Visit note: face-tracking phone holder

The customer is a brand that sells accessories for video calls and home filming, online only. They want a desk-top holder that turns a phone so its own camera keeps the speaker in the picture. Their app already finds the face and sends turn commands by Bluetooth Low Energy. They plan 100,000 a year.

What it must do:
- Hold phones 62 to 90 mm wide, up to 12 mm thick in their case, up to 160 mm tall and up to 265 g, upright or sideways, without marking them.
- Follow a person right round the room and on, with no end stop, at 40 degrees a second or more until the batteries need changing.
- Tilt by hand at least 30 degrees forward and back, and stay there with the heaviest phone.
- Stand on a level desk at every tilt with that phone.
- Run 50 hours on one set of ordinary batteries from any shop. They want no built-in battery, because of air freight.
- Screw onto a camera tripod (1/4-20 UNC).

Limits: base no more than 105 mm across; no taller than 200 mm without the phone; no more than 300 g with batteries. It is used indoors.

Most returns of such goods come from three things: people turn the head by hand against the drive, they put batteries in the wrong way round, and parcels get dropped. The first two must do no harm. It ships assembled and must survive a 0.8 m drop in its carton.

Our shop moulds plastics and rubber, casts and machines metal, stamps and bends sheet, forms wire, heads and turns small parts, die-cuts sheet goods and assembles circuit boards. Motors, bearings, fasteners, connectors and electronic parts come from catalogue suppliers.

---

**What a 265 g phone does to a small base**

A 160 mm phone on a ledge 95 mm up has its middle 92 mm above a tilt axis at 82.5 mm. I allow 37° of tilt. The phone's middle then lies 59 mm in front of the pan axis and loads the hinge with 0.265 × 9.81 × 0.059 = 0.15 N m; arm and clamp bring it to about 0.17 N m.

Whole holder and phone weigh 526 g. With about 60 g of arm and clamp at 23 mm, the centre of mass lies (265 × 59 + 60 × 23) / 526 ≈ 32 mm forward. The feet reach about 42 mm, so a base 93 mm across stands, with the batteries low down as ballast.

**Choices that set the layout**

| Question | Chosen | Rejected, and why |
|---|---|---|
| Carrying the head | spindle in two bearings, 24 mm apart | Turntable on a sliding ring: 0.17 N m over 3.4 N of weight puts the load 50 mm out, far outside a ring of 24 mm radius, so it would lift off |
| Drive | gearmotor beside the spindle, 3.4:1 spur pair | Motor direct on the axis: 270°/s without load and only 0.034 N m |
| Batteries | three AA | Two: 3 V even when fresh, under the 3.3 V that the board needs. Four in a square round the tripod thread: a circle of about 107 mm |
| Upright to sideways | square spigot keyed in a slot | Friction pivot: a phone gripped 27 mm off its middle would load it with 0.07 N m whenever it is sideways |
| Jaw springs | rods that pass each other through the whole bar | One half of the bar each: 22.5 mm of travel in 26.5 mm leaves 4 mm for the coils |

**Turning without end**

An N20 gearmotor (6 V, 60 rpm, 0.045 N m rated) stands upright. A 16-tooth pinion drives a 54-tooth wheel of module 0.5, which makes 3.375:1.

- Speed at 4.5 V, with the load slowing the motor by 8 rpm: (60 × 0.75 − 8) / 3.375 = 11 rpm, or 66°/s. At 3.3 V, where the board's supply begins to sag, it is (60 × 0.55 − 8) / 3.375 = 7.4 rpm, or 44°/s. A 4:1 pair would slow the motor by 7 rpm instead of 8, but leave only 39°/s there.
- Torque: 0.045 × 3.375 × 0.9 × 0.75 = 0.10 N m. Bringing the head and a sideways phone (about 0.0016 kg m²) to 1 rad/s in 0.1 s takes 0.016 N m.
- Bearings: a 6800 above carries the weight. A 698 below shares the moment, at 0.17 / 0.024 = 7 N.

The phone's camera is the only sensor, so no lead crosses the joint and the head can turn for ever.

**Letting a hand win against the gears**

A hand pushing with 10 N at 45 mm puts in 0.45 N m. With a keyed wheel the gearhead would see 0.13 N m, nearly three times its rating. So the wheel is loose on the spindle, and an 80 N spring squeezes its hub between a steel washer and the upper bearing's inner ring. It slips at 80 × 0.2 × (5.7 + 5.9) mm = 0.19 N m: above the drive's 0.10, and under half of the stalled motor's 0.39. The spring's force closes through the spindle, so the bearings' balls do not carry it.

**A tilt that stays**

The arm's fork straddles a lug on the hub. An M4 bolt squeezes a dry nylon washer on each side of the lug. I set it to 0.5 N m, three times the load: 2 × 290 N × 0.26 × 3.3 mm. That squeeze is permanent, so hub and arm are PC, which creeps less than ABS. The fork's web meets a bevel on the hub's collar at 37° each way. Soft caps lift off so that the bolt can be reset.

**Upright to sideways**

The clamp's 11 mm spigot sits in an 11.2 mm slot. To turn the phone, the user eases the knob, lifts the clamp 15 mm into a round eye, turns it and lets it down. A rubber disc grips the arm when the knob is tight.

A 90 mm phone held sideways would bring the lower jaw to 91 mm, under the ledge. It is therefore clamped about 6 mm higher, still keyed against turning, but with its height held by the knob's grip alone.

**Jaws**

Each jaw rides on two 2 mm rods and opens 22.5 mm, which gives about 56 to 100 mm between the pads. Each spring gives 0.38 N/mm, so a jaw pulls with 6 N when shut and 23 N when fully open. Sideways, a 2.6 N phone sags 2.6 / (4 × 0.38) = 1.7 mm. The hooks close over 13.8 mm of thickness and the ledge's lip over 13.2 mm.

**Cells, board and leads**

Three AA cells lie in a triangle round the tripod insert. Ribs beside each plus contact hold a reversed cell 0.5 mm off it, and the board has a reverse-cell switch and a resetting fuse as well. The board stands behind the button and carries the Bluetooth controller, the motor bridge and two lamps. Two leads run from the cells and two to the motor, all below the gears. The supply leads have a loop each, so that the tray can hang beside the shell while it is plugged in.

**Pieces at 100,000 a year**

| Pieces | Material | Process, and what it asks |
|---|---|---|
| Shell, top cap, button, tray, lid, carrier, bar, bar cover, jaws | ABS | Injection moulded; mostly 1.5 to 2 mm walls, drafted. The finger dishes in the shell never overhang, so it needs no slide |
| Knob | ABS | Moulded over a bought 1/4-20 bolt |
| Hub, arm | PC | Injection moulded, with slides for hinge and keyhole |
| Light guide | PC | Injection moulded, clear |
| Pinion; wheel | PA6; acetal | Injection moulded; two different plastics run together |
| Hinge caps; pads | TPE; silicone | Moulded soft, with press-in plugs |
| Feet, friction disc | EPDM | Die-cut from adhesive-backed sheet |
| Two inserts | brass C360 | Turned and knurled, set hot |
| Contacts | steel DC01 | Stamped, nickel-plated |
| Springs | spring steel | Coiled |
| Rods | 23MnB4 | Cold headed, hardened |
| Board | FR4 | Two layers, all parts on the front |

Motor, bearings, cells, plugs, switch, shims, screws and the hinge's bolt, nut and washers are bought.

**Putting it together, and getting back in**

1. The upper bearing, button, light guide and hub go into the top cap, and the cap onto the shell.
2. Wheel, washer, spring and shim slide onto the spindle from below.
3. The carrier follows with lower bearing, motor, pinion and board. The spindle's screw loads the clutch, and three screws fix the carrier to the cap.
4. The tray is plugged in and screwed on. Cells and twist-lock lid close the base.
5. The arm is bolted on and its friction set.
6. In the clamp, each rod goes aslant through a closed eye, which holds it and its loaded spring until the cover is on. Then the jaws are pressed on, the rubber disc is stuck on, and the knob fixes the clamp to the arm.

The user needs no tool for cells, phone or format.

**Check against the brief**

| Target | Verdict |
|---|---|
| Phones 62–90 mm wide, 12 mm thick | Met: 56–100 mm, and 13.2 mm at the lip |
| Upright and sideways | Met up to about 79 mm wide, with the limits below: the slot keys the clamp, and each jaw pulls with at least 6 N on a 2.6 N phone. Wider ones held sideways hang on the knob's grip, which is to be tested |
| No marks on the phone | To be tested; silicone pads |
| No end stop | Met: no lead crosses the joint |
| Turns on the app's Bluetooth commands | To be tested: the board has the controller, but its software has still to be written and tried with the app |
| Ordinary batteries, none built in | Met: three AA |
| 40°/s until the cells need changing | To be tested: 44°/s at 3.3 V by calculation, and slower if the cells are run flatter. The board must therefore call for new ones at 3.3 V, which isn't in the model yet |
| Tilt 30°, stays with 265 g | Tilt met: 37°. Staying is to be tested: 0.5 N m against 0.17 as set, but the PC and nylon creep, and how much squeeze they leave has to be worked out |
| Stands level at every tilt | Met, by about 10 mm |
| 50 hours | Missed by calculation: 2,500 mAh / 50 mA = 50 h only with the cells run flat; changed at 3.3 V they give less. Before release the mean current must fall until 50 h fit in above 3.3 V. How much charge the cells give down to there, and what motor, radio and lamps may each draw of it, has still to be worked out |
| Tripod thread | Met: 1/4-20 UNC, 8 mm long, in brass |
| Base 105 mm, height 200 mm, 300 g | Met: 93 mm; 177 mm upright, about 193 mm with the clamp sideways and set 6 mm higher; 261 g |
| Turned by hand | To be tested: the clutch slips at 0.19 N m, which puts about 0.06 N m on the gearhead: above its rating of 0.045, but far under its stall of 0.17. The clutch spring must be eased to about 64 N, which slips at 0.15 N m and puts 0.044 there. Whether its gears stand that again and again is still to be shown |
| Reversed cells | Met by the ribs; the board is still to be tried |
| 0.8 m drop in carton | To be tested, once the carton is designed |

The model still lacks any measure to lower the mean current.

Weak spots I accept:
- At full forward tilt with 265 g it tips on a slope of about 5.5° (10 mm of margin under a centre of mass 104 mm up). The tripod thread is for such places.
- The corner of a 90 mm phone can catch the ledge when turned in the eye, so the widest phones come out first.
- The knob is not captive and can be lost after about six turns.
- The turntable has a 0.4 mm running gap and no seal against spills.

design.py (build123d, millimetres) builds the pieces and their assembly, and ends with product, the parts list, where each made piece names the folder of its shop programs. Its other words: bodies: what moves as one, the first standing still; joins: how the copies of a body hold; joints: a tree, each at 0 in the pose drawn; after: joints that move first; holds_by: the pair that keeps a setting, or hand, or load; stops: copies that meet at the end of a range; couples: gears, screws, belts and cables; followers: pushed along until they touch; springs: their two ends; cables: drawn only; order: each copy with the way it comes from, and how far; show: about six seconds of the product at work; comes_out: pulls right out; prop: only held or worked on; yearly: how many are made in a year; spec: the ratings, loads, sizes and flows of such a product; turn: leaves its place by turning; drives: what moves each axis; tools: tool points with their payload. Part 1 of 3:

FILE: design.py
"""Face-tracking phone holder: a driven pan axis, tilt and roll set by hand, two sprung jaws, three AA cells.

The mouldings of the base, the hub and the arm share one datum: the pan axis at the desk.
"""

import math
from functools import cache

from build123d import *


DRAFT = 1
FINE_DRAFT = 0.7  # ribs, bosses and bores
WALL = 1.8
RIB = 1.1
SEAM_GAP = 0.1
ROOT_ROUND, SHUT_OFF, GATE_FLAT = 0.7, 3.5, 0.6  # inside corners; the lean of steel that shuts on steel; the flat that sinks a gate's vestige
PIN_GRIP, SOFT_GRIP = 0.03, 0.4  # interference of a thin pin and of a soft plug
LEAD_IN = 0.4
SCREW, SCREW_L, PILOT, SCREW_CLEAR = 2.6, 8, 2.05, 2.9  # tapping screws of the base
SMALL_SCREW, SMALL_SCREW_L, SMALL_PILOT, SMALL_CLEAR = 2.2, 6.5, 1.75, 2.4  # those of board and clamp
BOSS_D = 5.4

# Shell: rows of radius and height
BASE_R, RIM_Z, TOP_Z = 46.5, 4, 74
BELL = ((BASE_R, RIM_Z), (46.1, 12), (45.2, 20), (43.7, 26), (41.5, 32), (37.1, 43), (34.5, 50), (31.6, 60), (28.5, TOP_Z))
SHELL_WALL = 2
# Finger scallop: rows of depth under the skin and height; its middle and half its width, in degrees from the side
SCALLOP = ((-2.6, 18), (1.7, 23.5), (4.3, 29), (5.3, 34.5), (4.6, 40), (2.6, 46), (0.4, 53), (-1.4, 60))
SCALLOP_MIDDLE, SCALLOP_HALF = 7.5, 44
SCALLOP_BOWL, SCALLOP_WALL, SCALLOP_SKEW = 2, 3, 0.4  # how far it climbs to each end, gently and then steeply; the front end climbs further
SCALLOP_FADE = 0.5  # the share of its depth that it loses toward the back
SEAM_Z, SEAM_TILT, SEAM_ROUND = 70.8, 5.5, 0.7  # the shell's top edge falls toward the front, and its round runs on round the button panel
MOUTH_R = 26.8
DECK_Z, DECK_R, DECK_HOLE, DISH_RISE = 64, 24, 16.6, 2.8
UNDER_DECK = DECK_Z - WALL
TONGUE_HALF, TONGUE_Z, TONGUE_FLARE, TONGUE_NECK_Z = 8.2, 47.4, 6, 62.4
LEDGE, LEDGE_T, NOTCH_Y = 0.8, 1.3, -22.5  # the ledge that the tongue lies on
KEY_W, KEY_R, KEY_TOP = 1.2, 43, 15  # clocks the tray

# Top cap, button and lamps
CROWN = ((39.6, 35), (36.3, 43), (33.7, 50), (30.8, 60), (28.1, 68), (26.9, 71.5))
SHOULDER = ((26.3, 73.1), (25, TOP_Z))
WELL_R, WELL_Z, CAP_FLOOR, CAP_LIP_Z, CAP_LIP_R, CAP_PARTING_Z = 24, 70, 1.6, 67.2, 25.2, 71.8
BUTTON_W, BUTTON_H, BUTTON_Z, BUTTON_Y, BUTTON_TILT = 13, 16.2, 49.7, -35.8, 16
BUTTON_WALL, BUTTON_GAP = 1.2, 0.2
BUTTON_FLANGE_T, BUTTON_FLANGE_TOP, BUTTON_STEM, BUTTON_PLAY = 1, 58.7, 4, 0.2
LAMP_X, LAMP_Z, LAMP_D, LAMP_Y = 3.5, 60.3, 1.3, -30.4
GUIDE_D, GUIDE_Y, GUIDE_SHOULDER_Y, GLUE_GAP = 2.6, -23.2, -28.2, 0.2
KEEPER_D, KEEPER_Y, KEEPER_Z = 2, -27.2, 57.6  # the light guide's peg behind the button

# Cell tray
CELL_D, CELL_L, CELL_GRAMS, CELL_OFFSET, CELL_Z = 14.3, 50.3, 23, 24, 12
POCKET_R, POCKET_HALF, POCKET_WALL = 7.5, 28, 1.2  # takes an IEC LR6 cell, 14.5 x 50.5
TRAY_Z, TRAY_T, TRAY_R = 5, 1.6, 44.1
TRAY_TOP = TRAY_Z + TRAY_T
TRAY_SCREW_R, TRAY_POST_Z, TRAY_POST_D, HEAD_ROOM = 37, 18, 8, 5.4
TRAY_PILOT_Z = (30.5, 36, 30.5)  # the two front ones end under the scallops
THIRDS = (0, 120, 240)
CORNER_ANGLE = -30  # the first corner of the triangle of cells
SCOOP_W, SCOOP_X, SCOOP_IN, SCOOP_OUT, SCOOP_TOP = 14, 14.5, 16, 14.5, 15.5  # for finger and thumb, across each trough
SIGN_L, SIGN_X, SIGN_DEPTH = 4, 20, 0.25
CONTACT_T, CONTACT_W, CONTACT_H, CONTACT_BEND_R, STRAP_W = 0.4, 6, 13.8, 0.5, 3
TAB_W, TAB_TOP, TAB_HOLE, TAB_HOLE_Y, TAB_PLAY = 3, 11.8, 1.5, 10.2, 0.3
TAB_FOLD_Y, TAB_FOLD_R = 8.5, 0.3
DIMPLE_D, DIMPLE_H = 2.4, 0.9
GUARD_GAP, GUARD_PROUD, GUARD_RAMP_Z = 6.4, 0.5, 8.6  # an LR6 cell's plus, 5.5 across and 1 high, passes between the guards; its minus does not
CORNER_REACH = CELL_OFFSET - POCKET_HALF * math.tan(math.radians(30))  # from a cell's axis to the bridge's bend
WING_L = CORNER_REACH - CONTACT_BEND_R * math.tan(math.radians(30))
CELL_PLUS_X = POCKET_HALF - CONTACT_T - DIMPLE_H
CELL_SPRING_D, CELL_SPRING_WIRE, CELL_SPRING_COILS, CELL_SPRING_FREE = 5.5, 0.5, 3, 7.5
CELL_SPRING_L = POCKET_HALF - CONTACT_T + CELL_PLUS_X - CELL_L
INSERT_D, INSERT_L, INSERT_FLANGE_D, INSERT_FLANGE_T, INSERT_GRIP = 8, 8, 9, 0.8, 0.1
UNC, UNC_PITCH = 6.35, 1.27  # 1/4-20 UNC, the tripod thread
TRIPOD_Z, TRIPOD_BOSS_D, TRIPOD_RIB_Z = 0.5, 11.4, 13  # a small tripod head bears on the boss itself

# Lid
LID_Z, LID_T, LID_R, LID_ROUND = 0.6, 1.6, 46.2, 3
LID_TOP = LID_Z + LID_T
LID_LIP_R, LID_LIP_Z, LID_HOLE = 44.2, 4.8, 12
GRIP_W, GRIP_L, GRIP_DEPTH = 7, 33, 1.5  # the Y-shaped finger groove
HOOK_R, HOOK_T, HOOK_W, HOOK_BARB, TWIST = 35.4, 1.6, 6, 2.2, 16
DETENT_H, DETENT_RAMP, DETENT_LAND = 0.15, 1, 0.8  # the lid turns over its three detents at about 0.7 N m
FOOT_R, FOOT_W, FOOT_ARC, FOOT_T = 41.4, 3.2, 104, 1

# Pan drive
BEARING_BORE, BEARING_D, BEARING_W, BEARING_INNER_D = 10, 19, 5, 12.9  # 6800
BEARING_TOP, BEARING_LAND = DECK_Z + BEARING_W, 2.9  # the land of each seat has no draft
TAIL_BORE, TAIL_W, TAIL_INNER_D, TAIL_Z, TAIL_LAND = 8, 6, 11.5, 39.5, 2.5  # 698, as wide across as the 6800; it carries the spindle's tail
SEAT_GRIP, SPINDLE_GRIP = 0.08, 0.06
MODULE, PINION_TEETH, WHEEL_TEETH, SHIFT, BACKLASH = 0.5, 16, 54, 0.3, 0.1
RATIO = WHEEL_TEETH / PINION_TEETH
CENTRES = MODULE * (PINION_TEETH + WHEEL_TEETH) / 2 + 0.08  # opened, so that the mesh runs free 0.08 either way
WHEEL_Z, WHEEL_W, WHEEL_WEB, WHEEL_RIM_R = 55.8, 5.4, 1.6, 11.3
WHEEL_HUB_D, WHEEL_PLAY = 13.6, 0.2
PINION_Z, PINION_W, PINION_ROOF, PINION_HUB_D, PINION_HUB_L = 55.4, 6.2, 1.1, 5.2, 3
SHIM_D, SHIM_T, CLUTCH_WASHER_D, CLUTCH_WASHER_T = 14, 1, 16, 0.5  # DIN 988, under the clutch spring and over it
SPINDLE_D, SPINDLE_STEP_Z, SPINDLE_END_Z, SPINDLE_CORE_D, SPINDLE_CORE_Z = 9.9, TAIL_Z + TAIL_W + SHIM_T, TAIL_Z + GATE_FLAT, 4.8, 53
SPINDLE_SCREW, SPINDLE_SCREW_L, SPINDLE_SCREW_FLANGE, SPINDLE_PILOT = 3, 10, 10, 2.5
# Slip clutch: the spring squeezes the wheel between the upper bearing's inner ring and a steel washer, which both turn with the spindle
CLUTCH_SPRING_D, CLUTCH_SPRING_WIRE, CLUTCH_SPRING_COILS, CLUTCH_SPRING_FREE = 13.6, 1.6, 2, 13
CLUTCH_SPRING_L = WHEEL_Z - CLUTCH_WASHER_T - SPINDLE_STEP_Z
CLUTCH_FORCE, CLUTCH_FRICTION = 80, 0.2  # newtons; acetal on steel
MOTOR_ANGLE, MOTOR_Z = 30, 50.5
MOTOR_W, MOTOR_H, MOTOR_GEARS, MOTOR_CAN, MOTOR_TAG_X, MOTOR_TAG_L = 12, 10, 9, 15, 4, 3  # N20
MOTOR_SHAFT, MOTOR_FLAT, MOTOR_SHAFT_L, MOTOR_BOSS, MOTOR_HOLES = 3, 2.5, 10, 4, 9
MOTOR_RPM, MOTOR_RATED, MOTOR_STALL, MOTOR_VOLTS, VOLTS, MESH_EFFICIENCY = 60, 0.045, 0.17, 6, 4.5, 0.9
CARRIER_T, CARRIER_R, CARRIER_RIM_Z, APRON_Y, APRON_Z = 1.6, 25.5, 54.5, -15.5, 45
CARRIER_TOP = MOTOR_Z + CARRIER_T
POST_R, POST_D, POST_SOCKET = 19.3, 8.2, 1
POST_SEAT_Z = UNDER_DECK - POST_SOCKET - CARRIER_T

# Board; its origin is the switch
BOARD_Y, BOARD_T, BOARD_W, BOARD_FOOT_W, BOARD_ABOVE, BOARD_BELOW, BOARD_CORNER = -19.9, 1.6, 35, 54, 12.2, 20, 2  # it widens with the shell
BOARD_OUTLINE = ((BOARD_W / 2, BOARD_ABOVE), (-BOARD_W / 2, BOARD_ABOVE), (-BOARD_FOOT_W / 2, -BOARD_BELOW), (BOARD_FOOT_W / 2, -BOARD_BELOW))
BOARD_HOLES = ((-8.5, -1.5), (8.5, -1.5))
SWITCH_W, SWITCH_BODY_H, SWITCH_RIM, SWITCH_H, SWITCH_SQUARE, SWITCH_TRAVEL = 6, 3.5, 4.3, 7.3, 2.4, 0.25
SWITCH_LEGS = (6.5, 4.5)
SUPPLY_SOCKET, SUPPLY_PLUG, SUPPLY_X = (7.9, 6, 5.5), (5.8, 6.8, 4.2), 19.8  # JST PH: width, depth, height
MOTOR_SOCKET, MOTOR_PLUG, MOTOR_X = (5.75, 4, 4.25), (3.75, 5.7, 3), 10.6  # JST GH
SOCKET_Y, SOCKET_BACK = 0.6 - BOARD_BELOW, 1

# Hub and tilt hinge
TABLE_R, TABLE_Z, TABLE_TOP = 23.6, 70.7, 72.1
TICKS, TICK_ARC, TICK_R, TICK_L, TICK_H = 9, 120, 18.2, 3.4, 0.2  # the ribs on the turntable, in front and behind
TILT_Z, TILT = 82.5, 37
COLLAR_R, COLLAR_TOP = 10.5, 76.2
NECK_W, NECK_TOP, NECK_SHOULDER, NECK_CORNER = 17.4, 81, 3, 1
LUG_R, LUG_HALF = 7.3, 10.8
LUG_POCKET, LUG_POCKET_Z = (12.4, 7), 75.2  # its side walls lie behind the friction washers and carry the squeeze of the bolt
WASHER_D, WASHER_BORE, WASHER_T, WASHER_PLAY = 9, 4.3, 0.8, 0.2
WASHER_GRIP, WASHER_LEAD = 0.15, 0.2  # interference of the three flats in a friction washer's recess, and the depth of their lead-in
BOLT, BOLT_L, BOLT_CLEAR, BOLT_SEAT_X, NUT_AF, NUT_H, NUT_ALL_H, WAVE_D, WAVE_T = 4, 30, 4.2, 12.2, 7, 3.2, 5, 9, 0.5

# Arm
ARM_HALF, FORK_HALF, FORK_INNER_Y, CHEEK_R, CHEEK_RISE, WEB_RISE = 15, 11, 9, 12, 2.6, 0.5
FORK_PLAY, FORK_LEAD, FORK_SEAT, SADDLE_X, SADDLE_RISE = 0.05, 0.55, 7, 8.4, 3.5  # at each cheek
FOOT_FRONT_Y, FOOT_ROUND = -12.7, 1.2
ARM_FRONT_Y, ARM_BACK_Y, ARM_KNEE_Z, ARM_PLATE = 13, 18.4, 99.5, 2.2
LEDGE_Z, LEDGE_FLOOR, LIP_Z, LIP_T, ARM_PARTING_Z = 94.8, 2.4, 97.6, 1.9, 93.8
HINGE_BOSS_D, HINGE_BOSS_TOP_D, HINGE_BOSS_X, HINGE_BOSS_ROUND, HINGE_BORE, HINGE_BORE_X = 17, 15, 17.6, 1, 11.2, 15.2
HINGE_CAP_D, HINGE_CAP_T = 13.4, 1
ROLL_Z = 147.6
# The clamp's square spigot is keyed in a slot of the arm. It turns only in the eye at the slot's top, where the widest phone's jaws clear the ledge
SPIGOT, SPIGOT_ROUND, SPIGOT_PLAY, EYE_D, LIFT = 11, 1.5, 0.2, 14.6, 15
EYE_Z = ROLL_Z + LIFT
ARM_TOP_HALF = ARM_HALF - (EYE_Z - ARM_PARTING_Z) * math.tan(math.radians(0.6))
ARM_POCKET_Z, FOOT_POCKET_Z, ARM_RIB, ARM_RIBS_Z = 97.4, 87, 1.7, (111, 126)
DISC_D, DISC_BORE, DISC_T = 26, 15, 1
KNOB_D, KNOB_FACE_D, KNOB_H, KNOB_COLLAR, KNOB_FLUTES, KNOB_FLUTE_D = 22, 18, 8.4, 2.2, 12, 3.4
STUD_L, STUD_AF, STUD_HEAD = 15.9, 11.1, 4  # hexagon bolt 1/4-20 x 5/8

# Clamp
CRADLE = 13.2  # from the ledge's lip to the bar: a phone of 13 mm with its case
BAR_L, BAR_W, BAR_HALF_T, BAR_WALL, BAR_END, BAR_ROUND = 58, 32, 5, 1.5, 2.5, 2
BAR_FRONT_Y = FOOT_FRONT_Y + LIP_T + CRADLE
CLAMP_Y = BAR_FRONT_Y + BAR_HALF_T  # the plane of the rods, where the bar's halves meet
BAR_SCREW_X, BAR_SCREW_SEAT, BAR_SPIGOT, BAR_WELL_D, BAR_WELL_DEPTH = 18, 3.1, 1.5, 9.3, 2.7
ROD_D, ROD_HEAD_D, ROD_HEAD_T, ROD_GRIP, ROD_PLAY, ROD_LANES, ROD_EYE_D = 2, 4.6, 1, 7, 0.3, (12, -7.5), 4.8
RAIL_TOP, STOP_TOP, STOP_NOTCH = 1.5, 0.8, 3.9
JAW_TRAVEL, STOP_X = 22.5, 3  # 56 to 100 mm between the pads; shut, each rod's head lies on the bar's far wall
ROD_L = STOP_X + JAW_TRAVEL + BAR_L / 2 + ROD_GRIP
JAW_SPRING_D, JAW_SPRING_WIRE, JAW_SPRING_COILS, JAW_SPRING_FREE = 3.2, 0.45, 52, 60  # shorter than its rod
JAW_HALF, JAW_BACK_HALF, JAW_T, JAW_BACK_Y, JAW_KNEE_Y, JAW_TIP_Y, JAW_PARTING = 21.3, 14.6, 10.2, 10.6, 3, -15, 2
NOTCH_FLOOR_Y, NOTCH_HALF, FINGER_Z, NOTCH_BEVEL, NOTCH_INNER_BEVEL = -3.2, 8.6, 13, 2, 1.3
JAW_TIP_T, JAW_BACK_T, JAW_ROUND, NOSE, NOSE_Y = 6.8, 7.8, 1, 3.4, -11.4
JAW_POCKET_DEPTH, PAD_POCKET, PAD_POCKET_DEPTH = 6.5, (11, 4.8), 5
PAD_T, PAD_VEE, PAD_SQUEEZE, PAD_SIZE, PAD_Z, PAD_PLUG = 1, 8, 0.15, (12.6, 7), 17.1, 2.2
PAD_Y = BAR_FRONT_Y - CRADLE / 2  # the pads' shallow V centres a phone of any thickness in the cradle

# The phone that is held
PHONE_W, PHONE_H, PHONE_T, PHONE_CORNER, PHONE_EDGE = 71, 144, 7.8, 11, 2.4
PHONE_BACK_Y = PAD_Y + PHONE_T / 2
JAW_X = PHONE_W / 2 + PAD_T - PAD_SQUEEZE + (PHONE_T / 2 - PHONE_EDGE) * math.tan(math.radians(PAD_VEE))
JAW_OPEN = JAW_X - BAR_L / 2
ROD_HEAD_X = JAW_X + ROD_GRIP - ROD_L
JAW_SPRING_L = BAR_L / 2 - BAR_END - ROD_HEAD_X

UP = (Align.CENTER, Align.CENTER, Align.MIN)
DOWN = (Align.CENTER, Align.CENTER, Align.MAX)


def tan(degrees):
    return math.tan(math.radians(degrees))


def polar(radius, angle):
    return radius * math.cos(math.radians(angle)), radius * math.sin(math.radians(angle))


def corners(radius):
    """The three directions in which the triangle of cells has its corners."""
    return [polar(radius, CORNER_ANGLE + turn) for turn in THIRDS]


def turned(*outline):
    """A body of revolution about z, from points of radius and height."""
    with BuildPart() as body:
        with BuildSketch(Plane.XZ):
            Polygon(*outline, align=None)
        revolve(axis=Axis.Z)
    return body.part


def peg(diameter, start, end, draft=FINE_DRAFT):
    """A round boss or core pin on z that narrows from start to end."""
    return turned((0, start), (diameter / 2, start), (diameter / 2 - abs(end - start) * tan(draft), end), (0, end))


def blade(length, width, start, end, draft=FINE_DRAFT):
    """A rib or a rectangular pocket on z that narrows from start to end."""
    with BuildPart() as body:
        with BuildSketch(Plane((0, 0, start), x_dir=(1, 0, 0), z_dir=(0, 0, end - start))):
            Rectangle(length, width)
        extrude(amount=abs(end - start), taper=draft)
    return body.part


def sector(inner, outer, start, end, first, last):
    """Part of a ring between two radii, two heights and two angles."""
    with BuildPart() as body:
        with BuildSketch(Plane.XZ.rotated((0, 0, first))):
            Polygon((inner, start), (outer, start), (outer, end), (inner, end), align=None)
        revolve(axis=Axis.Z, revolution_arc=last - first)
    return body.part


def ring(outside, bore, height):
    with BuildPart() as body:
        with BuildSketch():
            Circle(outside / 2)
            Circle(bore / 2, mode=Mode.SUBTRACT)
        extrude(amount=height)
    return body.part


# ---------------------------------------------------------------- base

@cache
def bell(rows, inset=0):
    """The body of revolution inside a curve through rows, less an inset. Its seam lies at the back."""
    points = [(r - inset, z) for r, z in rows]
    with BuildPart() as body:
        with BuildSketch(Plane.YZ):
            with BuildLine():
                Spline(*points)
                Polyline(points[-1], (0, points[-1][1]), (0, points[0][1]), points[0])
            make_face()
        revolve(axis=Axis.Z)
    return body.part


def bell_radius(z):
    return Edge.make_spline([(r, height) for r, height in BELL]).find_intersection_points(Axis((0, z, 0), (1, 0, 0)))[0].X


def scallop(inset):
    """What takes the finger dish out of the right side, in level sections. No wall of it overhangs, so the shell needs no slide."""
    across = [1.1 * math.sin(math.radians(angle)) for angle in range(-70, 71, 7)]  # -1 at its front end, 1 at its back
    with BuildPart() as dish:
        for depth, z in SCALLOP:
            outside, points = bell_radius(z) - inset, []
            for t in across:
                climb = SCALLOP_BOWL * t ** 2 + SCALLOP_WALL * t ** 10 - SCALLOP_SKEW * t
                share = 1 - SCALLOP_FADE * (1 + math.tanh(3 * t - 0.75)) / 2
                points.append(polar(outside - share * (depth - climb), SCALLOP_MIDDLE + t * (SCALLOP_HALF + inset / 2)))
            with BuildSketch(Plane.XY.offset(z - inset / 4)):
                with BuildLine():
                    add(Edge.make_spline(points, parameters=list(range(len(points)))))
                    Polyline(points[-1], (1.5 * BASE_R, points[-1][1]), (1.5 * BASE_R, points[0][1]), points[0])
                make_face()
        loft()
    return dish.part


@cache
def skin(inset=0):
    """The bell with a finger scallop in each side."""
    dish = scallop(inset)
    with BuildPart() as body:
        add(bell(BELL, inset))
        add(dish, mode=Mode.SUBTRACT)
        add(dish.mirror(Plane.YZ), mode=Mode.SUBTRACT)  # the left one
    return body.part


@cache
def tongue(grow=0):
    """The U of the button panel, flared at its top, drawn through the front of the base."""
    half, flare, sweep = TONGUE_HALF + grow, TONGUE_FLARE - grow, 68
    neck = (half + (TONGUE_NECK_Z - TONGUE_Z) * tan(DRAFT), TONGUE_NECK_Z)
    with BuildPart() as body:
        with BuildSketch(Plane.XZ.offset(-NOTCH_Y)):
            with BuildLine():
                RadiusArc((0, TONGUE_Z - half), (half, TONGUE_Z), -half)
                side = Line((half, TONGUE_Z), neck)
                bend = JernArc(neck, side % 1, flare, -sweep)
                run = Line(bend @ 1, bend @ 1 + (bend % 1) * TONGUE_HALF)
                Polyline(run @ 1, ((run @ 1).X + 0.2, TOP_Z + 2), (0, TOP_Z + 2))
                mirror(about=Plane.YZ)
            make_face()
        extrude(amount=2 * BASE_R)
    return body.part


def above_seam(lift=0):
    with BuildPart() as body:
        with Locations(Pos(0, 0, SEAM_Z + lift) * Rot(X=SEAM_TILT)):
            Box(4 * BASE_R, 4 * BASE_R, TOP_Z, align=UP)
    return body.part


@cache
def make_shell():
    with BuildPart() as room:
        add(skin(SHELL_WALL))
        add(turned((0, 0), (BASE_R, 0), (BASE_R, UNDER_DECK + 2.2), (DECK_R + 3, UNDER_DECK + 2.2), (DECK_R + 0.8, UNDER_DECK), (0, UNDER_DECK)), mode=Mode.INTERSECT)
        fillet(room.faces().filter_by(Plane.XY).sort_by(Axis.Z)[-1].outer_wire().edges(), SHELL_WALL / 2)
        add(tongue(LEDGE) - bell(CROWN, WALL + SEAM_GAP + LEDGE_T), mode=Mode.SUBTRACT)
        for turn, pilot_z in zip(THIRDS, TRAY_PILOT_Z):  # bosses for the tray, each tied to the wall
            with Locations(Rot(Z=CORNER_ANGLE + turn) * Pos(TRAY_SCREW_R, 0)):
                add(peg(BOSS_D + 0.6, TONGUE_Z + 3, TRAY_POST_Z, 0.6), mode=Mode.SUBTRACT)
                with Locations((6, 0)):
                    add(blade(10, RIB + 0.3, max(TRAY_PILOT_Z), TRAY_POST_Z + 1, 0.6), mode=Mode.SUBTRACT)
                add(peg(PILOT + 0.1, TRAY_POST_Z, pilot_z, 0.6))
        with Locations((0, -KEY_R - 2)):
            add(blade(KEY_W + 0.2, 4.2, KEY_TOP + 15, TRAY_Z, 0.6), mode=Mode.SUBTRACT)
    with BuildPart() as shell:
        add(skin())
        add(above_seam(), mode=Mode.SUBTRACT)
        add(tongue() - bell(CROWN, WALL + SEAM_GAP), mode=Mode.SUBTRACT)
        rim = shell.faces().sort_by(SortBy.AREA)[-1].outer_wire().edges()
        fillet([e for e in rim if e.center().Z > TONGUE_NECK_Z or (e.center().Z > CROWN[0][1] and e.center().Y < NOTCH_Y)], SEAM_ROUND)
        add(room.part, mode=Mode.SUBTRACT)
        with BuildSketch(Plane.XZ) as mouth:
            Polygon((0, DECK_Z), (DECK_R, DECK_Z), (MOUTH_R, DECK_Z + DISH_RISE), (MOUTH_R + 0.15, TOP_Z + 1), (0, TOP_Z + 1), align=None)
            fillet([v for v in mouth.vertices() if v.X > 0 and v.Y < TOP_Z], SHELL_WALL / 2)
        revolve(axis=Axis.Z, mode=Mode.SUBTRACT)
        add(tongue(-LEDGE), mode=Mode.SUBTRACT)
        with BuildSketch(Plane.XY.offset(DECK_Z)):
            Circle(DECK_HOLE / 2)
            with Locations(*corners(POST_R)):
                Circle(BOSS_D / 2 + 0.1)
        extrude(amount=-WALL, mode=Mode.SUBTRACT)
    return shell.part


def panel_holes():
    """The openings for the button and the two lamps."""
    with BuildPart() as holes:
        with BuildSketch(Plane.XZ.offset(-GUIDE_SHOULDER_Y - 1)):
            with Locations((0, BUTTON_Z)):
                SlotOverall(BUTTON_H + 2 * BUTTON_GAP, BUTTON_W + 2 * BUTTON_GAP, rotation=90)
            with Locations((-LAMP_X, LAMP_Z), (LAMP_X, LAMP_Z)):
                Circle((LAMP_D + GLUE_GAP) / 2)
        extrude(amount=BASE_R / 2)
    return holes.part


def round_the_lip():
    """The room outside the cap's lip and under the seam, which the shell fills."""
    lip = MOUTH_R - SEAM_GAP
    return turned((CAP_LIP_R + 0.5, 0), (BASE_R, 0), (BASE_R, TOP_Z + 1), (lip + 0.15, TOP_Z + 1), (lip, CAP_LIP_Z), (CAP_LIP_R + 0.5, CAP_LIP_Z)) - above_seam(SEAM_GAP) - tongue(-SEAM_GAP)


@cache
def make_top_cap():
    ceiling = WELL_Z - CAP_FLOOR
    with BuildPart() as room:
        add(bell(CROWN, WALL))
        add(turned((0, 0), (BASE_R, 0), (BASE_R, CAP_LIP_Z), (CAP_LIP_R, CAP_LIP_Z), (CAP_LIP_R - 0.1, ceiling), (0, ceiling)), mode=Mode.INTERSECT)
        add(peg(BEARING_D + 2 * WALL + 0.2, ceiling, DECK_Z), mode=Mode.SUBTRACT)
        for turn in THIRDS:  # screw bosses, which pass through the deck
            with Locations(Rot(Z=CORNER_ANGLE + turn) * Pos(POST_R, 0)):
                add(peg(BOSS_D + 0.1, ceiling, UNDER_DECK - POST_SOCKET), mode=Mode.SUBTRACT)
        fillet(room.faces().sort_by(Axis.Z)[-1].edges(), ROOT_ROUND)
    with BuildPart() as cap:
        with BuildSketch(Plane.YZ) as section:
            with BuildLine():
                Spline(*CROWN)
                ThreePointArc(CROWN[-1], *SHOULDER)
                Polyline(SHOULDER[-1], (WELL_R + 0.1, TOP_Z), (WELL_R, WELL_Z), (0, WELL_Z), (0, CROWN[0][1]), CROWN[0])
            make_face()
            fillet([v for v in section.vertices() if math.dist((v.X, v.Y), (WELL_R, WELL_Z)) < 0.01], ROOT_ROUND)
        revolve(axis=Axis.Z)
        add(room.part, mode=Mode.SUBTRACT)
        add(round_the_lip(), mode=Mode.SUBTRACT)
        add(panel_holes(), mode=Mode.SUBTRACT)
        with BuildSketch(Plane.YZ):  # the gate's flat, at the back of the lip, where the shell covers it
            flat = MOUTH_R - GATE_FLAT
            Polygon((flat - 0.1, DECK_Z), (BASE_R, DECK_Z), (BASE_R, TOP_Z), (flat - 0.05, TOP_Z), (flat, CAP_PARTING_Z), align=None)
        extrude(amount=MOUTH_R, both=True, mode=Mode.SUBTRACT)
        for turn in THIRDS:  # the bosses' ribs and pilot holes
            with Locations(Rot(Z=CORNER_ANGLE + turn)):
                with Locations(((BEARING_D / 2 + 1 + DECK_R - 0.5) / 2, 0)):
                    add(blade(DECK_R - BEARING_D / 2 - 1.5, RIB + 0.1, ceiling, DECK_Z))
                with Locations((POST_R, 0)):
                    add(peg(PILOT + 0.1, UNDER_DECK - POST_SOCKET, ceiling), mode=Mode.SUBTRACT)
        seat = (BEARING_D - SEAT_GRIP) / 2  # centres the 6800 bearing, which is shut in between this shoulder and the deck
        add(turned((0, DECK_Z), (seat + 0.4, DECK_Z), (seat + 0.1, DECK_Z + 0.4), (seat, BEARING_TOP - BEARING_LAND), (seat, BEARING_TOP), (DECK_HOLE / 2, BEARING_TOP), (DECK_HOLE / 2, WELL_Z), (0, WELL_Z)), mode=Mode.SUBTRACT)
    return cap.part


def button_room(grow=0):
    """The hollow behind the button's face."""
    with BuildPart() as room:
        with BuildSketch(Plane.XZ.offset(-GUIDE_SHOULDER_Y - 1)):
            with Locations((0, BUTTON_Z)):
                SlotOverall(BUTTON_H - 2 * (BUTTON_WALL - grow), BUTTON_W - 2 * (BUTTON_WALL - grow), rotation=90)
        extrude(amount=BUTTON_H, taper=DRAFT)
        split(bisect_by=button_face().offset(grow - BUTTON_WALL - 0.3), keep=Keep.BOTTOM)
    return room.part


def button_face():
    return Plane((0, BUTTON_Y, BUTTON_Z), x_dir=(1, 0, 0), z_dir=(0, -1, tan(BUTTON_TILT)))


@cache
def make_button():
    """It goes into the panel from behind. Its flange keeps it in and is the fulcrum of a press off centre; only the stem's tip meets the switch."""
    back, half = Plane.XZ.offset(-GUIDE_SHOULDER_Y - 0.5), TONGUE_HALF - LEDGE - BUTTON_GAP
    tip = BOARD_T + SWITCH_H + BUTTON_PLAY - BOARD_Y
    with BuildPart() as flange:
        with BuildSketch(back) as outline:
            with Locations((0, TONGUE_Z)):
                Circle(half)
                Rectangle(2 * half, BUTTON_FLANGE_TOP - TONGUE_Z, align=(Align.CENTER, Align.MIN))
            fillet(outline.vertices().group_by(Axis.Y)[-1], 2)
        extrude(amount=BUTTON_H)
        add(bell(CROWN, WALL), mode=Mode.INTERSECT)
    with BuildPart() as button:
        with BuildSketch(back):
            with Locations((0, BUTTON_Z)):
                SlotOverall(BUTTON_H + 0.1, BUTTON_W + 0.1, rotation=90)
        extrude(amount=BUTTON_H, taper=DRAFT)
        split(bisect_by=button_face(), keep=Keep.BOTTOM)
        fillet(button.faces().sort_by(Axis.Y)[0].edges(), 0.6)
        add(flange.part)
        add(bell(CROWN, WALL + BUTTON_FLANGE_T), mode=Mode.SUBTRACT)
        add(button_room(), mode=Mode.SUBTRACT)
        with BuildPart(mode=Mode.PRIVATE) as stem:
            with BuildSketch(Plane.XZ.offset(tip)):
                with Locations((0, BUTTON_Z)):
                    Rectangle(BUTTON_STEM, RIB)
                    Rectangle(RIB, BUTTON_STEM)
            extrude(amount=BUTTON_H / 2, taper=-FINE_DRAFT)
            chamfer(stem.faces().sort_by(Axis.Y)[-1].edges().group_by(Axis.Z)[0], LEAD_IN)  # the switch comes up past this edge
            split(bisect_by=button_face().offset(-BUTTON_WALL), keep=Keep.BOTTOM)
        add(stem.part)
    return button.part


def make_light_guide():
    """Two light pipes on a bridge, along z from the lamps. The peg between them keeps the button from falling in before the board is there."""
    shoulder, keeper = GUIDE_Y - GUIDE_SHOULDER_Y, KEEPER_Z - LAMP_Z
    with BuildPart() as guide:
        with BuildSketch():
            SlotCenterToCenter(2 * LAMP_X, GUIDE_D + 0.2)
            with Locations((0, keeper / 2)):
                SlotCenterToCenter(-keeper, KEEPER_D + 0.2, rotation=90)
        extrude(amount=1.2)
        with Locations((-LAMP_X, 0), (LAMP_X, 0)):
            add(peg(GUIDE_D, 1.2, shoulder, DRAFT))
            Cylinder(LAMP_D / 2, GUIDE_Y - LAMP_Y, align=UP)
        with Locations((0, keeper)):
            add(peg(KEEPER_D, 1.2, GUIDE_Y - KEEPER_Y, DRAFT))
    return guide.part


@cache
def cell_pocket(grow=0):
    """The front cell's trough, open below, with rounded ends."""
    radius, half = POCKET_R + grow, POCKET_HALF + grow
    flare = (CELL_Z - TRAY_Z) * tan(DRAFT)
    with BuildPart() as pocket:
        with BuildSketch(Plane.YZ):
            with BuildLine():
                ThreePointArc((-CELL_OFFSET - radius, CELL_Z), (-CELL_OFFSET, CELL_Z + radius), (radius - CELL_OFFSET, CELL_Z))
                Polyline((radius - CELL_OFFSET, CELL_Z), (radius + flare - CELL_OFFSET, TRAY_Z), (-CELL_OFFSET - radius - flare, TRAY_Z), (-CELL_OFFSET - radius, CELL_Z))
            make_face()
        extrude(amount=half + 1, both=True)
        add(blade(2 * (half + (CELL_Z + POCKET_R - TRAY_Z) * tan(0.6)), 2 * BASE_R, TRAY_Z, CELL_Z + 2 * POCKET_R, 0.6), mode=Mode.INTERSECT)
        with BuildPart(mode=Mode.PRIVATE) as seats:  # the contacts lie flat on the end walls, up to the roof
            add(pocket.part)
            with Locations((0, -CELL_OFFSET)):
                Box(2 * BASE_R, CONTACT_W + TAB_PLAY, 2 * TOP_Z, mode=Mode.INTERSECT)
        fillet([e for e in pocket.edges() if abs(e.center().X) > half - 1 and e.center().Z > TRAY_Z + 1], POCKET_WALL / 2 + grow)
        if not grow:
            add(seats.part)
    return pocket.part


def bridge_gap(grow=0):
    """The gap through which a bridge contact passes from one trough to the next."""
    apex = POCKET_HALF / math.cos(math.radians(30))
    return Rot(Z=CORNER_ANGLE) * Pos(apex - 0.1, 0) * blade(1.4 + 2 * grow, 5 + 2 * grow, TRAY_Z, CELL_Z + TAB_PLAY + grow)


@cache
def finger_scoop(grow=0):
    """Room for a fingertip on each side of the front cell, toward its plus end."""
    with BuildPart() as scoop:
        with BuildSketch(Plane.XY.offset(TRAY_Z)):
            with Locations((SCOOP_X, (SCOOP_IN - SCOOP_OUT) / 2 - CELL_OFFSET)):
                SlotOverall(SCOOP_IN + SCOOP_OUT + 2 * grow, SCOOP_W + 2 * grow, rotation=90)
        extrude(amount=SCOOP_TOP + grow - TRAY_Z, taper=2 * DRAFT)
        fillet(scoop.faces().sort_by(Axis.Z)[-1].edges(), 2 + grow)
    return scoop.part


@cache
def plus_guards():
    """A rib on each side of the plus contact holds a reversed cell off it; their ramps lead a cell in."""
    wall, face, top = POCKET_HALF + 0.3, CELL_PLUS_X - GUARD_PROUD, CELL_Z + POCKET_R
    with BuildPart() as guards:
        with Locations(*[(POCKET_HALF, side * (GUARD_GAP + RIB + 0.2) / 2 - CELL_OFFSET) for side in (-1, 1)]):
            add(blade(POCKET_R, RIB + 0.2, top, TRAY_Z))
        with BuildSketch(Plane.XZ):
            Polygon((wall, GUARD_RAMP_Z), (wall, top), (face - 0.1, top), (face, CELL_Z), align=None)
        extrude(amount=BASE_R, mode=Mode.INTERSECT)
        add(cell_pocket(POCKET_WALL / 2), mode=Mode.INTERSECT)
    return guards.part


@cache
def pole_signs():
    """Plus and minus, sunk into the trough's roof."""
    with BuildPart() as signs:
        with BuildSketch(Plane.XY.offset(CELL_Z)):
            with Locations((SIGN_X, -CELL_OFFSET), (-SIGN_X, -CELL_OFFSET)):
                Rectangle(SIGN_L, 1)
            with Locations((SIGN_X, -CELL_OFFSET)):
                Rectangle(1, SIGN_L)
        extrude(amount=2 * POCKET_R)
        add(cell_pocket(SIGN_DEPTH), mode=Mode.INTERSECT)
    return signs.part


def detent():
    """The low ridge that a barb of the lid rides over, and stays behind."""
    start = -HOOK_W / 2 - 0.1
    with BuildPart() as ridge:
        with BuildSketch(Plane.XZ.offset(HOOK_R + HOOK_T + 0.5)):
            with Locations((start - DETENT_RAMP - DETENT_LAND / 2, TRAY_TOP)):
                Trapezoid(2 * DETENT_RAMP + DETENT_LAND, DETENT_H, math.degrees(math.atan(DETENT_H / DETENT_RAMP)), align=(Align.CENTER, Align.MIN))
        extrude(amount=HOOK_BARB)
    return ridge.part


def rooted(body):
    """What of a body stands on the tray's plate, with a fillet round its root."""
    with BuildPart() as standing:
        add(peg(4 * BASE_R, TRAY_Z, TRAY_TOP))
        add(body)
        plate = standing.faces().filter_by(Plane.XY).filter_by(lambda face: abs(face.center().Z - TRAY_TOP) < 0.01)[0]
        fillet(plate.inner_wires().edges(), POCKET_WALL / 2)
        split(bisect_by=Plane.XY.offset(TRAY_TOP))
    return standing.part


@cache
def make_cell_tray():
    """The underside of the base."""
    hook_half = math.degrees(HOOK_W / 2 / HOOK_R) + 0.2
    with BuildPart() as tray:
        with BuildSketch(Plane.XY.offset(TRAY_Z)):
            Circle(TRAY_R)
            with Locations((0, -KEY_R - 2)):
                Rectangle(KEY_W, 4.2, mode=Mode.SUBTRACT)
            with Locations((0, TRAY_R - GATE_FLAT)):  # the gate's flat, at the back
                Rectangle(TRAY_R, 1, align=(Align.CENTER, Align.MIN), mode=Mode.SUBTRACT)
        extrude(amount=TRAY_T)
        with PolarLocations(0, 3):
            add(rooted(cell_pocket(POCKET_WALL)))
            add(rooted(finger_scoop(POCKET_WALL)))
        with Locations(*corners(TRAY_SCREW_R)):
            add(rooted(peg(TRAY_POST_D + 0.3, TRAY_TOP, TRAY_POST_Z)))
        add(peg(TRIPOD_BOSS_D, TRAY_Z, TRIPOD_Z))
        fillet(tray.faces().filter_by(Plane.XY).sort_by(Axis.Z)[1].inner_wires().edges(), ROOT_ROUND)
        add(rooted(peg(TRIPOD_BOSS_D + 0.8, TRAY_TOP, TRIPOD_RIB_Z)))
        with PolarLocations((TRIPOD_BOSS_D / 2 + CELL_OFFSET - POCKET_R - 1) / 2, 3, -90):  # ribs from the boss to the troughs
            add(rooted(blade(CELL_OFFSET - POCKET_R - TRIPOD_BOSS_D / 2, TRAY_T, TRAY_TOP, TRIPOD_RIB_Z)))
        add(peg(INSERT_FLANGE_D + 0.5, TRIPOD_RIB_Z, TRIPOD_Z + INSERT_L - INSERT_FLANGE_T), mode=Mode.SUBTRACT)
        Cylinder((INSERT_D - INSERT_GRIP) / 2, CELL_Z, align=UP, mode=Mode.SUBTRACT)
        with Locations(*corners(TRAY_SCREW_R)):
            add(peg(HEAD_ROOM + 0.2, TRAY_Z, TRAY_POST_Z - TRAY_T), mode=Mode.SUBTRACT)
            Cylinder(SCREW_CLEAR / 2, TRAY_POST_Z, align=UP, mode=Mode.SUBTRACT)
        with PolarLocations(0, 3):
            add(cell_pocket(), mode=Mode.SUBTRACT)
            add(finger_scoop(), mode=Mode.SUBTRACT)
            add(bridge_gap(), mode=Mode.SUBTRACT)
            add(pole_signs(), mode=Mode.SUBTRACT)
            add(plus_guards())
            with Locations(*[(side * (POCKET_HALF - CONTACT_T / 2 - 0.05), -CELL_OFFSET, CELL_Z + POCKET_R - 1) for side in (-1, 1)]):
                Box(CONTACT_T + 0.1, TAB_W + TAB_PLAY, 3, align=UP, mode=Mode.SUBTRACT)  # the slot for a contact's tab
            # twist lock, shut clockwise: the run for a hook, the way in for its barb, and the detent
            way_in = -90 - TWIST
            add(sector(HOOK_R - 0.2, HOOK_R + HOOK_T + 0.4, TRAY_Z, TRAY_TOP + POCKET_WALL / 2, way_in - 1 - hook_half, hook_half - 90), mode=Mode.SUBTRACT)
            add(sector(HOOK_R, HOOK_R + HOOK_T + HOOK_BARB + 0.5, TRAY_Z, TRAY_TOP, way_in - 1 - hook_half, way_in + 0.5 + hook_half), mode=Mode.SUBTRACT)
            with Locations(Rot(Z=0.5 + hook_half - TWIST) * Pos(0, -HOOK_R - HOOK_T - HOOK_BARB / 2 - 0.1, TRAY_TOP) * Rot(Y=45)):
                Box(0.7, HOOK_BARB + 0.6, 0.7, mode=Mode.SUBTRACT)  # the ramp that draws the barb up
            add(detent())
    return tray.part


def finger_groove(grow):
    with BuildSketch() as groove:
        with PolarLocations(GRIP_L / 2, 3, CORNER_ANGLE):
            SlotCenterToCenter(GRIP_L, GRIP_W + 2 * grow)
        Circle(LID_HOLE / 2 + 1.5 + grow)
    return groove.sketch


def foot_outline(grow=0):
    with BuildSketch() as outline:
        with BuildLine(mode=Mode.PRIVATE) as path:
            CenterArc((0, 0), FOOT_R, -FOOT_ARC / 2, FOOT_ARC)
        SlotArc(path.edges()[0], FOOT_W + 2 * grow)
    return outline.sketch


def hook_window():
    """The window under a hook's barb, through which the mould forms it."""
    lean = 2 * TRAY_TOP * tan(SHUT_OFF)
    return Pos(0, -HOOK_R - HOOK_T - HOOK_BARB / 2 - 0.15) * blade(HOOK_W + 0.3 + lean, HOOK_BARB + 0.1 + lean, 0, TRAY_TOP, SHUT_OFF)


@cache
def make_lid():
    with BuildPart() as lid:
        with BuildSketch(Plane.XZ) as section:
            Polygon((0, LID_Z), (LID_R - 0.1, LID_Z), (LID_R, RIM_Z), (LID_LIP_R, RIM_Z), (LID_LIP_R - 0.1, LID_LIP_Z), (LID_LIP_R - 1.2, LID_LIP_Z), (LID_LIP_R - 1.4, LID_TOP), (0, LID_TOP), align=None)
            fillet(section.vertices().group_by(Axis.Y)[0].sort_by(Axis.X)[-1], LID_ROUND)
        revolve(axis=Axis.Z)
        extrude(Pos(0, 0, LID_TOP) * finger_groove(LID_T), amount=GRIP_DEPTH)
        with PolarLocations(0, 3):
            with Locations((0, -(HOOK_R + LID_HOLE / 2 + 1.5) / 2)):
                add(blade(RIB, HOOK_R - LID_HOLE / 2 - 0.5, LID_TOP, CELL_Z - CELL_D / 2 - 0.1))  # keeps a cell in its trough
        with BuildPart(mode=Mode.PRIVATE) as hook:
            with BuildSketch(Plane.YZ):
                barb = HOOK_R + HOOK_T + HOOK_BARB
                Polygon((0.25 - HOOK_R, LID_TOP), (-HOOK_R - 0.1, TRAY_TOP + HOOK_T), (-barb, TRAY_TOP + HOOK_T - 0.3), (-barb, TRAY_TOP), (-barb + 0.5, TRAY_TOP), (-barb + 0.5, LID_TOP), align=None)
            extrude(amount=HOOK_W / 2, both=True)
        with PolarLocations(0, 3):
            add(hook.part)
            add(hook_window(), mode=Mode.SUBTRACT)
        extrude(Pos(0, 0, LID_Z) * finger_groove(0), amount=GRIP_DEPTH, mode=Mode.SUBTRACT)
        for turn in THIRDS:
            extrude(Rot(Z=CORNER_ANGLE + turn) * foot_outline(0.15), amount=FOOT_T, dir=(0, 0, 1), mode=Mode.SUBTRACT)
        Cylinder(LID_HOLE / 2, TRAY_TOP, align=UP, mode=Mode.SUBTRACT)
    return lid.part


def make_foot():
    with BuildPart() as foot:
        extrude(foot_outline(), amount=FOOT_T, dir=(0, 0, 1))
    return foot.part


def contact_outline(strap):
    """A plate with a tab. It reaches down to the trough's mouth, so that a cell meets no edge on its way in; strap: how far it runs on toward the next one."""
    inside = ((TAB_W / 2, CONTACT_H / 2), (CONTACT_W / 2, STRAP_W - CONTACT_H / 2))
    with BuildSketch() as outline:
        RectangleRounded(CONTACT_W, CONTACT_H, 0.5)
        RectangleRounded(TAB_W, TAB_TOP, 1, align=(Align.CENTER, Align.MIN))
        if strap:
            with Locations((0, -CONTACT_H / 2)):
                Rectangle(strap, STRAP_W, align=(Align.MAX, Align.MIN))
        fillet([v for v in outline.vertices() if any(math.dist((abs(v.X), v.Y), corner) < 0.01 for corner in inside)], 0.4)
    return outline.sketch


def contact_plate(strap):
    """A flat contact with a dimple, which meets a cell's plus or centres a spring."""
    def dimple(base):
        return turned((0, base), (DIMPLE_D / 2 + DIMPLE_H, base), (DIMPLE_D / 2, base + DIMPLE_H), (0, base + DIMPLE_H))

    with BuildPart() as plate:
        extrude(contact_outline(strap), amount=CONTACT_T)
        with Locations((0, TAB_HOLE_Y)):
            Hole(TAB_HOLE / 2)
        add(dimple(CONTACT_T))
        add(dimple(0), mode=Mode.SUBTRACT)
    return plate.part


def tab_folded(plate):
    """The plate with its tab folded onto the trough's roof, as it is after fitting."""
    fold = Axis((0, TAB_FOLD_Y, CONTACT_T + TAB_FOLD_R), (1, 0, 0))
    used = math.pi / 2 * (TAB_FOLD_R + CONTACT_T / 2)
    with BuildPart() as folded:
        add(plate)
        split(bisect_by=Plane.ZX.offset(TAB_FOLD_Y), keep=Keep.BOTTOM)
        revolve(folded.faces().sort_by(Axis.Y)[-1], fold, 90)
        add((Pos(0, -used) * plate.split(Plane.ZX.offset(TAB_FOLD_Y + used))).rotate(fold, 90))
    return folded.part


def bridge_of(plate):
    """Two plates, joined by a bend round the corner between two troughs."""
    bend = Axis((-WING_L, 0, -CONTACT_BEND_R), (0, -1, 0))
    with BuildPart() as bridge:
        add(plate)
        revolve(bridge.faces().sort_by(Axis.X)[0], bend, 60)
        add(plate.mirror(Plane.YZ.offset(-WING_L)).rotate(bend, 60))
    return bridge.part


def make_end_contact():
    return tab_folded(contact_plate(0))


def make_bridge_contact():
    return bridge_of(tab_folded(contact_plate(WING_L)))


def make_cell_spring():
    return ring(CELL_SPRING_D, CELL_SPRING_D - 2 * CELL_SPRING_WIRE, CELL_SPRING_L)


def make_insert():
    """Knurled brass nut, 1/4-20 UNC, along z from its plain end."""
    with BuildPart() as insert:
        Cylinder(INSERT_D / 2, INSERT_L, align=UP)
        chamfer(insert.faces().sort_by(Axis.Z)[0].edges(), 0.3)
        with Locations((0, 0, INSERT_L)):
            Cylinder(INSERT_FLANGE_D / 2, INSERT_FLANGE_T, align=DOWN)
        Cylinder(UNC / 2, INSERT_L, align=UP, mode=Mode.SUBTRACT)
    return insert.part


# ---------------------------------------------------------------- pan drive

MOTOR_AT = Pos(*polar(CENTRES, MOTOR_ANGLE), MOTOR_Z) * Rot(Z=MOTOR_ANGLE - 90)
BOARD_AT = Plane((0, BOARD_Y, BUTTON_Z), x_dir=(1, 0, 0), z_dir=(0, -1, 0)).location


def board_pilots():
    return [BOARD_AT * Pos(*hole) * peg(SMALL_PILOT + 0.1, 0, BOARD_Y - APRON_Y - CARRIER_T) for hole in BOARD_HOLES]

@cache
def make_carrier():
    cup, seat = BEARING_D + 2 * SHELL_WALL, (BEARING_D - SEAT_GRIP) / 2
    with BuildPart() as carrier:
        with BuildSketch(Plane.XY.offset(MOTOR_Z)):
            Circle(CARRIER_R)
            split(bisect_by=Plane.XZ.offset(-APRON_Y), keep=Keep.BOTTOM)
        extrude(amount=CARRIER_T)
        with Locations((0, APRON_Y + CARRIER_T / 2)):
            add(blade(BOARD_W - 8, CARRIER_T, MOTOR_Z, APRON_Z))  # the apron that carries the board
        with Locations(*[BOARD_AT * Pos(*hole) for hole in BOARD_HOLES]):
            add(peg(BOSS_D - 0.4, BOARD_Y - APRON_Y - 0.5, 0))
        add(board_pilots(), mode=Mode.SUBTRACT)
        with Locations(*corners(POST_R)):
            add(peg(POST_D + 0.2, CARRIER_TOP, UNDER_DECK))
        add(peg(cup, MOTOR_Z, TAIL_Z - CARRIER_T))  # the cup of the lower bearing
        add(peg(cup, CARRIER_TOP, CARRIER_RIM_Z))
        with PolarLocations((cup / 2 + POST_R) / 2 - 1, 3, CORNER_ANGLE):  # ribs from its rim to the posts
            with GridLocations(0, POST_D - 2 * CARRIER_T, 1, 2):
                add(blade(POST_R - cup / 2, CARRIER_T, CARRIER_TOP, CARRIER_RIM_Z - 0.2))
        with Locations(MOTOR_AT):  # the pocket and the holes for an N20 face
            Box(MOTOR_W + 2.6, MOTOR_H + 2.6, 2.8, align=DOWN)
            Box(MOTOR_W + 0.2, MOTOR_H + 0.2, 2.8, align=DOWN, mode=Mode.SUBTRACT)
            Cylinder(MOTOR_BOSS / 2 + 0.1, CARRIER_T, align=UP, mode=Mode.SUBTRACT)
            with GridLocations(MOTOR_HOLES, 0, 2, 1):
                Cylinder(0.9, CARRIER_T, align=UP, mode=Mode.SUBTRACT)
        with Locations(*corners(POST_R)):
            add(peg(HEAD_ROOM + 0.2, MOTOR_Z, POST_SEAT_Z), mode=Mode.SUBTRACT)
            with Locations((0, 0, UNDER_DECK)):
                Cylinder(BOSS_D / 2 + 0.05, POST_SOCKET, align=DOWN, mode=Mode.SUBTRACT)
                Cylinder(SCREW_CLEAR / 2, POST_SOCKET + CARRIER_T, align=DOWN, mode=Mode.SUBTRACT)
        add(turned((0, TAIL_Z - CARRIER_T), (DECK_HOLE / 2 + 0.05, TAIL_Z - CARRIER_T), (DECK_HOLE / 2, TAIL_Z), (seat, TAIL_Z), (seat, TAIL_Z + BEARING_LAND), (seat + 0.1, TAIL_Z + TAIL_W),
                   (seat + 0.25, CARRIER_RIM_Z - LEAD_IN), (seat + 0.25 + LEAD_IN, CARRIER_RIM_Z), (0, CARRIER_RIM_Z)), mode=Mode.SUBTRACT)
    return carrier.part


def gear_outline(teeth, shift, first):
    """Involute teeth of 20 degrees with round roots; first: the angle of one tooth."""
    pressure = math.radians(20)
    pitch = MODULE * teeth / 2
    base, tip, root = pitch * math.cos(pressure), pitch + MODULE * (1 + shift), pitch - MODULE * (1.25 - shift)
    start = max(base, root + 0.2 * MODULE)
    thickness = MODULE * (math.pi / 2 + 2 * shift * math.tan(pressure)) - BACKLASH / 2

    def half_tooth(radius):
        angle = math.acos(base / radius)
        return math.degrees(thickness / 2 / pitch + math.tan(pressure) - pressure - math.tan(angle) + angle)

    radii, step = (start, (start + tip) / 2, tip), 360 / teeth
    with BuildSketch() as outline:
        with BuildLine():
            for middle in (first + k * step for k in range(teeth)):
                for side in (-1, 1):
                    ThreePointArc(*[polar(r, middle + side * half_tooth(r)) for r in radii])
                Line(*[polar(tip, middle + side * half_tooth(tip)) for side in (-1, 1)])
                ThreePointArc(polar(start, middle + half_tooth(start)), polar(root, middle + step / 2), polar(start, middle + step - half_tooth(start)))
        make_face()
    return outline.sketch


def spindle_radius(z):
    """Between the two bearings the spindle has draft."""
    return SPINDLE_D / 2 - (DECK_Z - z) * tan(FINE_DRAFT)


@cache
def make_wheel():
    """It is not keyed: the end faces of its hub are the faces of the slip clutch."""
    web = WHEEL_Z + (WHEEL_W - WHEEL_WEB) / 2
    with BuildPart() as wheel:
        extrude(Pos(0, 0, WHEEL_Z) * gear_outline(WHEEL_TEETH, -SHIFT, MOTOR_ANGLE + 180 / WHEEL_TEETH), amount=WHEEL_W, dir=(0, 0, 1))
        add(peg(2 * WHEEL_RIM_R, WHEEL_Z, web, 5), mode=Mode.SUBTRACT)
        add(peg(2 * WHEEL_RIM_R, WHEEL_Z + WHEEL_W, web + WHEEL_WEB, 5), mode=Mode.SUBTRACT)
        hub, top, low = WHEEL_HUB_D / 2, spindle_radius(DECK_Z) + WHEEL_PLAY / 2, spindle_radius(WHEEL_Z) + WHEEL_PLAY / 2
        add(turned((0, WHEEL_Z), (hub, WHEEL_Z), (hub + 0.1, web), (hub + 0.1, web + WHEEL_WEB), (BEARING_INNER_D / 2, DECK_Z), (0, DECK_Z)))
        add(turned((0, WHEEL_Z), (low, WHEEL_Z), (top, DECK_Z - 0.3), (top + 0.3, DECK_Z), (0, DECK_Z)), mode=Mode.SUBTRACT)
    return wheel.part


@cache
def make_pinion():
    with BuildPart() as pinion:
        extrude(gear_outline(PINION_TEETH, SHIFT, -90), amount=PINION_W, dir=(0, 0, 1))
        add(peg(PINION_HUB_D, 0, -PINION_HUB_L))
        with BuildSketch(Plane.XY.offset(PINION_W - PINION_ROOF)):  # a light push on the motor's 3 mm D shaft; 8 mm of flat drive it and the deck keeps it on
            Circle((MOTOR_SHAFT - PIN_GRIP) / 2)
            with Locations((0, MOTOR_FLAT - MOTOR_SHAFT / 2)):
                Rectangle(MOTOR_SHAFT, MOTOR_SHAFT, align=(Align.CENTER, Align.MIN), mode=Mode.SUBTRACT)
        extrude(amount=PINION_ROOF - PINION_W - PINION_HUB_L, mode=Mode.SUBTRACT)
        with Locations((0, 0, -PINION_HUB_L)):
            Cone(MOTOR_SHAFT / 2 + 0.3, MOTOR_SHAFT / 2 - 0.6, 0.6, align=UP, mode=Mode.SUBTRACT)
    return pinion.part


def make_clutch_spring():
    return ring(CLUTCH_SPRING_D, CLUTCH_SPRING_D - 2 * CLUTCH_SPRING_WIRE, CLUTCH_SPRING_L)


def make_board():
    with BuildPart() as board:
        with BuildSketch() as outline:
            Polygon(*BOARD_OUTLINE, align=None)
            fillet(outline.vertices(), BOARD_CORNER)
            with Locations(*BOARD_HOLES):
                Circle(SMALL_CLEAR / 2, mode=Mode.SUBTRACT)
            with GridLocations(*SWITCH_LEGS, 2, 2):
                Circle(0.55, mode=Mode.SUBTRACT)
        extrude(amount=BOARD_T)
    return board.part


# ---------------------------------------------------------------- hub and arm

def on_hinge(side):
    """A frame on the tilt axis whose z points out to the right (1) or to the left (-1)."""
    return Plane((0, 0, TILT_Z), x_dir=(0, 0, 1), z_dir=(side, 0, 0)).location


def lug_pocket(top):
    return blade(*[size + 2 * (top - TILT_Z) * tan(DRAFT) for size in LUG_POCKET], top, LUG_POCKET_Z, DRAFT)


def neck():
    """The square post that carries the hinge's barrel: as deep as the barrel, with a flat top and round shoulders."""
    with BuildPart() as post:
        with BuildSketch(Plane.YZ):
            with Locations((0, TABLE_TOP - 0.5)):
                Rectangle(2 * LUG_R, NECK_TOP - TABLE_TOP + 0.5, align=(Align.CENTER, Align.MIN))
        extrude(amount=NECK_W / 2, both=True, taper=DRAFT)
        ends = post.edges().filter_by(Axis.Y).filter_by(lambda e: abs(e.center().X) > 1)
        fillet(ends.group_by(Axis.Z)[-1], NECK_SHOULDER)
        fillet(post.edges().filter_by(Axis.Z).filter_by(lambda e: abs(e.center().X) > 1), NECK_CORNER)
        add(peg(2 * COLLAR_R - 1, TABLE_Z, COLLAR_TOP - 1, 0), mode=Mode.SUBTRACT)
    return post.part


def washer_recess():
    """A friction washer's seat in the lug's end. Three flats pinch the washer's rim, so that it stays there while the fork goes on."""
    floor, flats = FORK_HALF - WASHER_T, (WASHER_D - WASHER_GRIP) / 2
    with BuildPart() as recess:
        with BuildSketch(Plane.XY.offset(floor)):
            Circle((WASHER_D + WASHER_PLAY) / 2)
            RegularPolygon(flats, 3, major_radius=False, mode=Mode.INTERSECT)
        extrude(amount=LUG_HALF - floor)
        with Locations((0, 0, LUG_HALF)):
            Cone(flats - 0.05, flats + LEAD_IN, WASHER_LEAD, align=DOWN)
    return recess.part


@cache
def make_hub():
    apex = TILT_Z + WEB_RISE / math.cos(math.radians(TILT))  # the collar's bevel stops the fork at full tilt
    shoulder = BEARING_INNER_D / 2 - 0.1
    seat, tail = (BEARING_BORE + SPINDLE_GRIP) / 2, (TAIL_BORE + SPINDLE_GRIP) / 2
    with BuildPart() as hub:
        add(turned((0, COLLAR_TOP), ((apex - COLLAR_TOP) / tan(TILT), COLLAR_TOP), (COLLAR_R, apex - COLLAR_R * tan(TILT)), (COLLAR_R + 0.1, TABLE_TOP),
                   (TABLE_R - 0.3, TABLE_TOP), (TABLE_R, TABLE_TOP - 0.3), (TABLE_R, TABLE_Z),
                   (COLLAR_R - 1.5, TABLE_Z), (COLLAR_R - 1.6, COLLAR_TOP - 2), (shoulder + 0.1, COLLAR_TOP - 2),
                   (shoulder, BEARING_TOP), (seat, BEARING_TOP), (seat, BEARING_TOP - BEARING_LAND), (spindle_radius(DECK_Z), DECK_Z),
                   (spindle_radius(SPINDLE_STEP_Z), SPINDLE_STEP_Z), (tail + 0.03, SPINDLE_STEP_Z), (tail, TAIL_Z + TAIL_W), (tail, TAIL_Z + TAIL_W - TAIL_LAND),
                   (tail - 0.05, SPINDLE_END_Z + LEAD_IN), (tail - 0.05 - LEAD_IN, SPINDLE_END_Z), (0, SPINDLE_END_Z)))
        add(neck())
        for middle in (90, -90):  # none under the hinge, where the mould's slides run
            with PolarLocations(TICK_R, TICKS, middle - TICK_ARC / 2, TICK_ARC, endpoint=True):
                add(blade(TICK_L, RIB, TABLE_TOP, TABLE_TOP + TICK_H, 60))
        with Locations(on_hinge(1), on_hinge(-1)):
            add(peg(2 * LUG_R, 0, LUG_HALF, DRAFT))
        with Locations(on_hinge(1), on_hinge(-1)):
            add(washer_recess(), mode=Mode.SUBTRACT)
            Cylinder(BOLT_CLEAR / 2, LUG_HALF, align=UP, mode=Mode.SUBTRACT)
        add(lug_pocket(TILT_Z + LUG_R + 1), mode=Mode.SUBTRACT)
        add(peg(SPINDLE_CORE_D, LUG_POCKET_Z, SPINDLE_CORE_Z, DRAFT), mode=Mode.SUBTRACT)
        add(peg(SPINDLE_PILOT + 0.1, SPINDLE_END_Z, SPINDLE_CORE_Z - 1.5), mode=Mode.SUBTRACT)
    return hub.part


ROLL_AT = Plane((0, 0, ROLL_Z), x_dir=(1, 0, 0), z_dir=(0, 1, 0)).location  # z points to the back
